Hello,

Our laboratories measure drinking water, thin dye solutions and ethanol that are too weakly coloured for a normal 10 mm cell. We need a cylindrical cuvette with a 100 mm light path for our visible-light spectrophotometers. We expect to take 2,000 a year. It should be a mid-priced item: good enough for daily measurement, but not a reference standard.

The cuvette lies level in a straight 90-degree V made for round cells of 22 mm outside diameter. There is 115 mm between the end plates, and the lid closes 30 mm above the beam. The beam runs along the cell's axis, is up to 15 mm wide and covers 400 to 800 nm. The path may add no more than 0.3% error to a reading. Empty, the cuvette should weigh 35 g or less, as it is handled with gloved fingertips.

Staff fill it from above with pipettes that are 3 mm across at the tip. Air must be able to get out, and bubbles must not stay in the beam. It must then close, and not leak when tilted, anywhere from 5 to 60 °C. Opening or closing it should take no more than 12 N. It should survive a 10 N sideways knock at its highest point.

A closed water sample may warm from 20 to 30 °C in the instrument. Some ethanol samples are warmed from 20 to 50 °C, and we would like to keep the cuvette closed during that too.

Nothing may leach into the sample. After use the cuvette is soaked in mild cell cleaner, rinsed with pure water and sometimes rinsed with 70% ethanol.

Please propose a design and tell us about any limits on its use.

Regards

**Design reasoning**

## What the beam and the holder fix

The V fixes a 22 mm outside diameter and the reading fixes a 100 mm path. An error of 0.3% on that path is 0.3 mm, so I set the path tolerance at 0.2 mm.

The beam needs 15 mm clear. A wall of 1.5 mm leaves a 19 mm bore, or 2 mm around the beam. A 2.5 mm wall would still pass the beam, but the bare tube would weigh π/4 × (22² − 17²) × 100 mm³ × 2.23 g/cm³ = 34 g, leaving almost nothing for the rest. At 1.5 mm the tube weighs 21.5 g.

The other load cases are finger force on the closure, a 10 N knock at the top, and a closed liquid that grows as it warms.

## Choosing the layout

| Question | Chosen | Alternative | Why the alternative loses |
|---|---|---|---|
| Clear material | Borosilicate glass 3.3 | Fused silica | Its gain is in the ultraviolet, which is not used here |
| | | Moulded acrylic | Ethanol can craze it |
| End windows | Discs fused to the tube ends | Discs cemented on | The cement would meet ethanol, cleaner and sample |
| | | Discs set inside the bore | Their placing, not the tube length, would set the path |
| Openings | Two necks | One neck | A 3 mm pipette in a 5 mm passage leaves 1 mm a side for all the escaping air |
| Closure | Short 1:10 taper | Standard 5/13 ground joint | Its narrow end is 5 − 1.3 = 3.7 mm, only 0.35 mm a side around the pipette |

## Making the tube length the light path

Each window bears directly on a polished tube end, so the inner faces are 100 mm apart with no cement thickness to control. Both ends are lapped square to one axis; windows out of parallel would make the liquid a prism.

The windows are 22.4 mm across and 1.25 mm thick. After a 0.1 mm bevel, the flat inner face is 22.2 mm across and still covers the 22 mm tube if it sits 0.1 mm off centre. Overall length is 100 + 2 × 1.25 = 102.5 mm.

The price is a rim 0.2 mm proud of the tube. In a straight V the cell rests on these rims and its axis rises by 0.2 × √2 = 0.28 mm. That still leaves 1.7 mm between beam and bore.

## Letting liquid in and air out

The necks are 67 mm apart, symmetric about the middle. Liquid enters one while air leaves the other. There is 55.5 mm between their lips for the fingers, and each neck centre is 16.5 mm from a tube end, which keeps the sealing flame away from it.

The narrowest passage is 5 mm. Each port meets the bore in a 1 mm blend, with no ledge to catch bubbles. Bubbles gather along the top of the bore and reach a neck when the cell is tilted.

The lips stand 21 mm above the axis. The mouth narrows from 6.8 mm to 5.6 mm over 2 mm, before rounding of its rim, and guides both pipette and stopper. The ground seat then runs from 5.6 to 5.0 mm over 6 mm. Each neck is 10 mm across at its waist and 11.5 mm at its lip, and the glass around the seat is 2.47 mm thick at its thinnest.

## A stopper that stays tight when cold

PTFE suits the sample and seals on ground glass without grease, but it shrinks much more than glass. The sealing land is therefore the end of a hollow, springy skirt, about 0.7 mm thick. The land is 1.5 mm long and is squeezed by 0.04 mm on its diameter. I estimate 54 N on the seat at 20 °C, to be tested.

- **Closing:** with friction of 0.12 and a slope of 0.05, 54 × (0.12 + 0.05) = 9.2 N.
- **Opening:** 54 × (0.12 − 0.05) = 3.8 N. Friction exceeds the slope, so the taper locks itself.
- **Glass stress:** 54 N over π × 5.2 × 1.5 mm² is 2.2 MPa. Treated as a long thick tube, the 10 mm neck sees (10² + 5.2²) / (10² − 5.2²) = 1.74 times that in hoop tension, 3.8 MPa, against 7 MPa allowed for long-term load. A full 12 N push raises it to 3.8 × 12 / 9.2 = 5.0 MPa; a neck 7.7 mm across would see 7.7 MPa. Warming to 60 °C adds 120e-6 × 40 × 5.2 = 0.025 mm of squeeze, which would bring the 10 mm neck to 5.0 + 3.8 × 0.025 / 0.04 = 7.4 MPa if PTFE kept its stiffness. It softens, but how far has to be measured; if too little, the neck must be thicker.

A solid plug pressed equally hard would be squeezed by only 2.2 × (1 − 0.46) / 500 × 5.2 = 0.012 mm. Cooling to 5 °C takes away 120e-6 × 15 × 5.2 = 0.009 mm, plus the step PTFE makes near 19 °C. Little or no grip would remain.

Above the land the cone stands 0.03 mm a side off the seat and only guides. The land can go 0.6 mm deeper before that cone bears, so the seal always meets first. The tip ends 4.5 mm above the bore, outside the beam. The head is 8 mm across and 3 mm thick, with a narrow groove under it. Its top is 26.6 mm above the axis.

## Making 2,000 a year without moulds

| Piece | Per cell | Material | Process | What the process asks |
|---|---|---|---|---|
| Body | 1 | Borosilicate glass 3.3 | Necks sealed to tube on a glass lathe; annealed; seats ground; ends lapped and polished | Walls of 1.2 mm or more, 2 mm fillets at the seals, stock on seats and ends |
| Window | 2 | Borosilicate glass 3.3 | Disc cut from annealed sheet, lapped, edged, bevelled and polished | Plain flat disc with stock on both faces |
| Stopper | 2 | PTFE | Drilled and turned from rod, then parted off | Hollow open at the tip, so drilling and turning share one chucking |

Tube, sheet and rod are bought as stock. There are no bought components. Using one glass for body and windows avoids strain from unequal expansion at the seams.

## Assembling from the flame to the clean room

1. Seal both necks to the tube and anneal it, before any window is near the flame.
2. Grind the seats, then lap and polish the ends to 100 mm.
3. Wash the glass; the inner window faces cannot be reached later.
4. Fuse on the first window in a furnace, below softening so that it stays flat.
5. Fuse on the second with the necks open as vents, then anneal the whole cell.
6. Check strain, path and transmission.
7. Press in the stoppers, test for leaks, dry and pack.

## Where a closed cell reaches its limit

The closed cell holds about 28.65 ml, so a 28 ml fill leaves 0.65 ml of air. Only about 0.3 ml of that fits in the necks and the stoppers' hollows; the rest stays at the top of the bore and can dip into the beam. Filling until liquid stands in both necks avoids this, but leaves at most 0.3 ml for growth. After a 28 ml fill, water warming from 20 to 30 °C grows by about 0.07 ml and raises the pressure by roughly 0.2 bar. With water up to the stopper tips, only the hollows' 0.11 ml of air is left, and the same growth brings nearly 2 bar, enough to lift a stopper. Ethanol warming to 50 °C grows by 28 × 0.0011 × 30 = 0.92 ml, more than the air space.

A stopper lifts at about 3.8 N / 21 mm² = 0.18 MPa, or 1.8 bar. By then a window with a rigidly held edge sees 0.75 × 0.18 × (9.5 / 1.25)² = 7.8 MPa, above the long-term allowance for glass. With one stopper resting loose, a 28 ml fill would spill a little past it instead. Neither is safe with warm ethanol, so before release the cell needs an air space above the bore that takes up the growth and drains when the cell is turned over; the bore can then be filled to the top, which clears the beam of air. The volume of that space has to be worked out from growth, vapour, window stress and the stoppers' grip when warm, and its air tested to stay out of the beam; it will cost weight and finger room.

## Checking the brief

| Target | Verdict |
|---|---|
| 2,000 a year, mid-priced | Processes suit the volume; not costed, so quotes are needed before release |
| 22 mm V | Met; the cell rests on 22.4 mm window rims |
| 115 mm between end plates | Met: 102.5 mm |
| Lid 30 mm above beam | Met: about 27 mm, including the rise in the V |
| 15 mm beam | Met: 19 mm clear |
| 400 to 800 nm | Met by the glass; transmission checked on each cell |
| Path error 0.3% | Met at a 0.2 mm tolerance: 0.2% |
| 35 g empty | 28 g as modelled; to be checked again with the air space |
| 3 mm pipette | Met: 5 mm passage |
| Air escape and bubbles | Second neck vents; missed at a 28 ml fill, as about 0.35 ml of air stays in the bore and can dip into the beam |
| No leak when tilted, 5 to 60 °C | To be tested, above all when cold |
| 12 N to open or close | To be tested; estimated at 3.8 and 9.2 N at 20 °C |
| 10 N knock at the top | Neck waist: 10 × 15 / 92 = 1.6 MPa; sealed foot and stopper grip to be tested |
| Water closed, 10 °C warmer | Pressure about 0.2 bar at a 28 ml fill, seal to be tested; missed if filled to the stopper tips, which the air space must cure |
| Ethanol closed, 20 to 50 °C | Missed: unsafe, closed or with a stopper loose, until the cell has its air space |
| No leaching; cleaning | Met: only glass and PTFE touch the liquid |

There are four more weak spots. The taper is its own stop, so the neck takes the whole of a 12 N push, at 5.0 MPa. Friction near 0.07 instead of 0.12 would still bring that to about 7 MPa, all of the long-term allowance, and lower the stopper's hold to 54 × (0.07 − 0.05) = 1.1 N, so it has to be measured wet before release: a cracked neck can cut. A value that low calls for a thicker neck and a slimmer taper. PTFE relaxes, so a stopper that has been hot must be pressed home again; whether it leaks before that, on cooling from 60 to 5 °C, has to be tested, and a leak would call for a springier skirt. The small, smooth heads may be slippery in wet gloves, so they need a glove trial, and ribs if they slip. On a flat bench the cell rolls until its necks or stoppers strike, so it belongs in a cradle or in the hand.

The model below still has no air space for the growth. That holds up its release, since spilt warm ethanol can catch fire.

design.py (build123d, millimetres) builds the pieces and their assembly, and ends with product, the parts list, where each made piece names the folder of its shop programs. Its other words: bodies: what moves as one, the first standing still; joins: how the copies of a body hold; joints: a tree, each at 0 in the pose drawn; holds_by: the pair that keeps a setting, or hand, or load; stops: copies that meet at the end of a range; order: each copy with the way it comes from, and how far; show: about six seconds of the product at work; stands: false if it is held, hung or bolted down; comes_out: pulls right out; yearly: how many are made in a year; spec: the ratings, loads, sizes and flows of such a product.

FILE: design.py
"""Cylindrical glass cuvette, 100 mm path, with two stoppered filling necks."""
import math

from build123d import *


# Tube: 22 mm is the usual size for the cradle of a cylindrical-cell holder
PATH = 100
TUBE_D = 22
TUBE_WALL = 1.5
BORE_D = TUBE_D - 2 * TUBE_WALL  # holds 28.4 ml

# Windows
WINDOW_D = 22.4
WINDOW_T = 1.25
WINDOW_BEVEL = 0.1  # against chipping

# Filling necks; heights count from the tube's axis
NECK_PITCH = 67
NECK_X = (-NECK_PITCH / 2, NECK_PITCH / 2)
NECK_TOP = 21
WAIST_D = 10  # keeps the glass around the land within its long-term stress at a 12 N push
WAIST_Z = 13.5
FLARE_D = 11  # where the neck runs into its lip
LIP_D = 11.5
LIP_R = 0.8
LIP_Z = NECK_TOP - LIP_R
LIP_BLEND = 1.5
FOOT_R = 2

# Flared mouths, which lead a pipette or the stopper in and clear its collar
MOUTH_D = 6.8
MOUTH_DEPTH = 2
MOUTH_R = 0.3

TAPER = 1 / 10
SEAT_D = 5.6  # at its wide end
SEAT_LENGTH = 6
SEAT_TOP = NECK_TOP - MOUTH_DEPTH
SEAT_Z = SEAT_TOP - SEAT_LENGTH
PORT_D = SEAT_D - TAPER * SEAT_LENGTH
PORT_R = 1  # blend that lets bubbles into the neck

# Stoppers; heights count from the top of the lip
HEAD_D = 8
HEAD_H = 3
HEAD_R = 1
HEAD_Z = 2.6
GROOVE_D = 5.5
GROOVE_W = 0.5
SHOULDER_Z = HEAD_Z - GROOVE_W
COLLAR_D = 6.4
SHOULDER_CHAMFER = (COLLAR_D - GROOVE_D) / 2
COLLAR_LEAD = 0.5  # from the collar down to the cone
PLUG_LENGTH = 7
TIP_CHAMFER = 0.3
STOPPER_LIFT = 14

# The plug's end is hollow and springy: its land stays tight at 5 C and spares the neck at 60 C
HOLLOW_D = 3.8
HOLLOW_DEPTH = 4.5
DRILL_ANGLE = 118
DRILL_POINT = HOLLOW_D / 2 / math.tan(math.radians(DRILL_ANGLE / 2))
LAND = 1.8  # the sealing length of the cone, from the tip
RELIEF = 0.1  # off the diameter above the land, where the cone only guides
SQUEEZE = 0.04  # on the seated land's diameter; 0.02 at 5 C, 0.065 at 60 C
WEDGE = SQUEEZE / TAPER  # travel from first touch to seated

AXIS_Z = WINDOW_D / 2
MOUTH_Z = AXIS_Z + NECK_TOP
EMPTY_N, FULL_N = 0.27, 0.56  # the cell's weight, dry and filled with water
SEAT_N = 54  # the force of the squeezed land on its seat
FRICTION = 0.12  # PTFE on ground glass


def seat_radius(z):
    """Radius of the ground seat at z above the tube's axis."""
    return (SEAT_D - TAPER * (SEAT_TOP - z)) / 2


def land_radius(z):
    """Radius of the stopper's sealing land at z above the lip."""
    return seat_radius(NECK_TOP + z) + SQUEEZE / 2


def plug_flank():
    """The stopper's outside as (radius, height), from the tip up: chamfer, land, guiding cone, foot of the collar."""
    tip, land_z = -PLUG_LENGTH, LAND - PLUG_LENGTH
    return [(land_radius(tip) - TIP_CHAMFER, tip), (land_radius(tip + TIP_CHAMFER), tip + TIP_CHAMFER),
            (land_radius(land_z), land_z), (land_radius(land_z), land_z + RELIEF / TAPER),
            (land_radius(-COLLAR_LEAD) - RELIEF / 2, -COLLAR_LEAD), (COLLAR_D / 2, 0)]


def neck_outline():
    """Half section of a neck's outside: waist, flare and beaded lip."""
    with BuildSketch() as outline:
        Polygon((0, 0), (WAIST_D / 2, 0), (WAIST_D / 2, WAIST_Z), (FLARE_D / 2, LIP_Z),
                (LIP_D / 2 - LIP_R, NECK_TOP), (0, NECK_TOP), align=None)
        with Locations((LIP_D / 2 - LIP_R, LIP_Z)):
            Circle(LIP_R)
        fillet(outline.vertices().sort_by_distance((FLARE_D / 2, LIP_Z - LIP_R))[0], LIP_BLEND)
    return outline.sketch


def make_body():
    """The tube with both necks sealed on."""
    outline = neck_outline()
    with BuildPart() as neck:
        with BuildSketch(Plane.XZ):
            add(outline)
        revolve(axis=Axis.Z)

    with BuildPart() as body:
        # Tube and necks, blended at the seals
        with BuildSketch(Plane.YZ):
            Circle(TUBE_D / 2)
        extrude(amount=PATH / 2, both=True)
        with Locations([(x, 0) for x in NECK_X]):
            add(neck.part)
        fillet(body.edges(Select.NEW), FOOT_R)

        # Ports, seats and flared mouths
        for x in NECK_X:
            with BuildSketch(Plane.XZ.shift_origin((x, 0, 0))):
                Polygon((0, 0), (PORT_D / 2, 0), (PORT_D / 2, SEAT_Z), (SEAT_D / 2, SEAT_TOP),
                        (MOUTH_D / 2, NECK_TOP), (0, NECK_TOP), align=None)
            revolve(axis=Axis((x, 0, 0), (0, 0, 1)), mode=Mode.SUBTRACT)
        rims = body.edges().filter_by(GeomType.CIRCLE).group_by(Axis.Z)[-1]
        fillet(rims.group_by(SortBy.RADIUS)[0], MOUTH_R)

        # Bore, blended into the ports
        with BuildSketch(Plane.YZ):
            Circle(BORE_D / 2)
        extrude(amount=PATH / 2, both=True, mode=Mode.SUBTRACT)
        fillet(body.edges(Select.NEW).filter_by(GeomType.BSPLINE), PORT_R)
    return body.part


def make_window():
    """A flat disc; z = 0 is the wetted face."""
    with BuildPart() as window:
        with BuildSketch():
            Circle(WINDOW_D / 2)
        extrude(amount=WINDOW_T)
        chamfer(window.edges().filter_by(GeomType.CIRCLE), WINDOW_BEVEL)
    return window.part


def make_stopper():
    """A taper plug with a hollow end; z = 0 is level with the lip when it is seated."""
    with BuildPart() as stopper:
        # Cone and collar
        with BuildSketch(Plane.XZ) as plug:
            Polygon((0, -PLUG_LENGTH), *plug_flank(), (COLLAR_D / 2, SHOULDER_Z), (0, SHOULDER_Z), align=None)
            chamfer(plug.vertices().group_by(Axis.Y)[-1].sort_by(Axis.X)[-1], SHOULDER_CHAMFER)
        revolve(axis=Axis.Z)

        # Groove and head
        with BuildSketch(Plane.XZ) as head:
            with Locations((0, SHOULDER_Z)):
                Rectangle(GROOVE_D / 2, GROOVE_W, align=Align.MIN)
            with Locations((0, HEAD_Z)):
                Rectangle(HEAD_D / 2, HEAD_H, align=Align.MIN)
            fillet(head.vertices().group_by(Axis.X)[-1], HEAD_R)
        revolve(axis=Axis.Z)

        # Hollow, drilled from the tip
        with BuildSketch(Plane.XZ.shift_origin((0, 0, -PLUG_LENGTH))):
            Polygon((0, 0), (HOLLOW_D / 2, 0), (HOLLOW_D / 2, HOLLOW_DEPTH), (0, HOLLOW_DEPTH + DRILL_POINT), align=None)
        revolve(axis=Axis.Z, mode=Mode.SUBTRACT)
    return stopper.part


if __name__ == "__main__":
    body, window, stopper = make_body(), make_window(), make_stopper()
    assembly = Compound(children=[
        Location((0, 0, AXIS_Z)) * body,  # Body-1
        Location((-PATH / 2, 0, AXIS_Z), (0, -90, 0)) * window,  # Window-1
        Location((PATH / 2, 0, AXIS_Z), (0, 90, 0)) * window,  # Window-2
        Location((NECK_X[0], 0, MOUTH_Z)) * stopper,  # Stopper-1
        Location((NECK_X[1], 0, MOUTH_Z)) * stopper,  # Stopper-2
    ])

press_n = round(SEAT_N * (FRICTION + TAPER / 2), 1)
pull_n = round(SEAT_N * (FRICTION - TAPER / 2), 1)
twist_nmm = round(SEAT_N * FRICTION * land_radius(LAND / 2 - PLUG_LENGTH))
by_tube = {"grip": "Body-1", "at": [0, 0, AXIS_Z], "by": ["weight"], "source": "worked"}
by_stopper = {"grip": "Stopper-1", "at": [NECK_X[0], 0, MOUTH_Z + HEAD_Z + HEAD_H / 2], "hold": "Body-1",
              "by": [["Stopper-1", "Body-1"]], "source": "worked"}

product = {
    "name": "Cylindrical glass cuvette, 100 mm path",
    "yearly": 2000,
    "pieces": {
        "Body": {"folder": "body", "material": "borosilicate glass 3.3", "finish": "clear"},
        "Window": {"folder": "window", "material": "borosilicate glass 3.3", "finish": "clear"},
        "Stopper": {"folder": "stopper", "material": "PTFE", "finish": "white plastic"},
    },
    "bodies": {"cell": ["Body-1", "Window-1", "Window-2"], "left stopper": ["Stopper-1"], "right stopper": ["Stopper-2"]},
    # Windows and tube ends are polished into contact and fused in the furnace, below softening; the cell is then annealed
    "joins": [["Window-1", "Body-1", "weld"], ["Window-2", "Body-1", "weld"]],
    "joints": [
        {"name": side, "type": "turn-slide", "on": "cell", "moves": f"{side} stopper", "at": [x, 0, MOUTH_Z],
         "axis": [0, 0, 1], "range": [0, STOPPER_LIFT], "comes_out": True, "holds_by": [copy, "Body-1"]}
        for side, x, copy in zip(("left", "right"), NECK_X, ("Stopper-1", "Stopper-2"))
    ],
    "stops": [{"joint": "left.slide", "at": 0, "between": ["Stopper-1", "Body-1"]},
              {"joint": "right.slide", "at": 0, "between": ["Stopper-2", "Body-1"]}],
    # It rolls on a hard bench: it is held in the hand or lies in the instrument's cradle
    "stands": False,
    "order": [
        {"put": ["Body-1"]},
        {"put": ["Window-1"], "from": [-1, 0, 0], "travel": 10},
        {"put": ["Window-2"], "from": [1, 0, 0], "travel": 10},
        {"put": ["Stopper-1", "Stopper-2"], "from": [0, 0, 1], "travel": STOPPER_LIFT},
    ],
    "show": [
        {"move": {"left.turn": 90, "left.slide": STOPPER_LIFT}, "seconds": 1.5},
        {"move": {"right.turn": 90, "right.slide": STOPPER_LIFT}, "seconds": 1.5},
        {"move": {"left.turn": 0, "left.slide": 0}, "seconds": 1.5},
        {"move": {"right.turn": 0, "right.slide": 0}, "seconds": 1.5},
    ],
    "spec": {
        "size": [PATH + 2 * WINDOW_T, WINDOW_D, MOUTH_Z + HEAD_Z + HEAD_H],
        "grams": 28,
        # The 22 mm tube and the small tapers follow no formal standard
        "mates": [],
        "wetted": ["Body-1", "Window-1", "Window-2", "Stopper-1", "Stopper-2"],
        "meets": ["water", "ethanol"],
        "range_c": [5, 60],
        # The sample goes in at one neck while air leaves by the other
        "flows": [{"of": "water", "bar": 0, "in": [NECK_X[0], 0, MOUTH_Z - 1], "out": [NECK_X[1], 0, MOUTH_Z - 1],
                   "open": {"left.slide": STOPPER_LIFT, "right.slide": STOPPER_LIFT},
                   "shut": {"left.slide": 0, "right.slide": 0}, "bore": 5}],
        "acts": [
            {"act": "lift", "mate": "bench", "from": 0, "to": 50, **by_tube, "curve": [[0, EMPTY_N], [50, EMPTY_N]]},
            {"act": "twist stopper free", "joint": "left.turn", "from": 0, "to": 90, **by_stopper,
             "curve": [[0, 0], [2, twist_nmm], [90, twist_nmm]]},
            {"act": "ground joint: pull stopper", "joint": "left.slide", "from": 0, "to": STOPPER_LIFT, **by_stopper,
             "curve": [[0, pull_n], [WEDGE, 0.01], [STOPPER_LIFT, 0.01]]},
            {"act": "hold level and fill through a neck", "mate": "pipette tip", "from": 0, "to": 28, **by_tube,
             "curve": [[0, EMPTY_N], [28, FULL_N]]},
            # Degrees against the weight in the hand; the small torque is left out
            {"act": "tilt to clear bubbles", "mate": "hand", "from": -20, "to": 20, **by_tube,
             "curve": [[-20, FULL_N], [20, FULL_N]]},
            {"act": "ground joint: press stopper home", "joint": "left.slide", "from": STOPPER_LIFT, "to": 0, **by_stopper,
             "curve": [[STOPPER_LIFT, -0.01], [WEDGE, 0], [0, press_n]]},
            {"act": "wipe a window", "mate": "lens tissue", "from": 0, "to": BORE_D, "grip": "Window-2", "hold": "Body-1",
             "at": [PATH / 2 + WINDOW_T, 0, AXIS_Z], "by": ["tissue rubbing on glass"], "source": "worked",
             "curve": [[0, 0], [1, 0.4], [BORE_D, 0.3]]},
            {"act": "lower into the holder", "mate": "cylindrical cell holder", "from": 30, "to": 0, **by_tube,
             "curve": [[30, -FULL_N], [0, -FULL_N]]},
            {"act": "take out of the holder", "mate": "cylindrical cell holder", "from": 0, "to": 30, **by_tube,
             "curve": [[0, FULL_N], [30, FULL_N]]},
            # Degrees about its own axis against N mm: the weight of the necks helps it over
            {"act": "turn over to empty, stoppers out", "mate": "waste beaker", "from": 0, "to": 180, **by_tube,
             "curve": [[0, 0], [90, -0.45], [180, 0]]},
        ],
    },
}
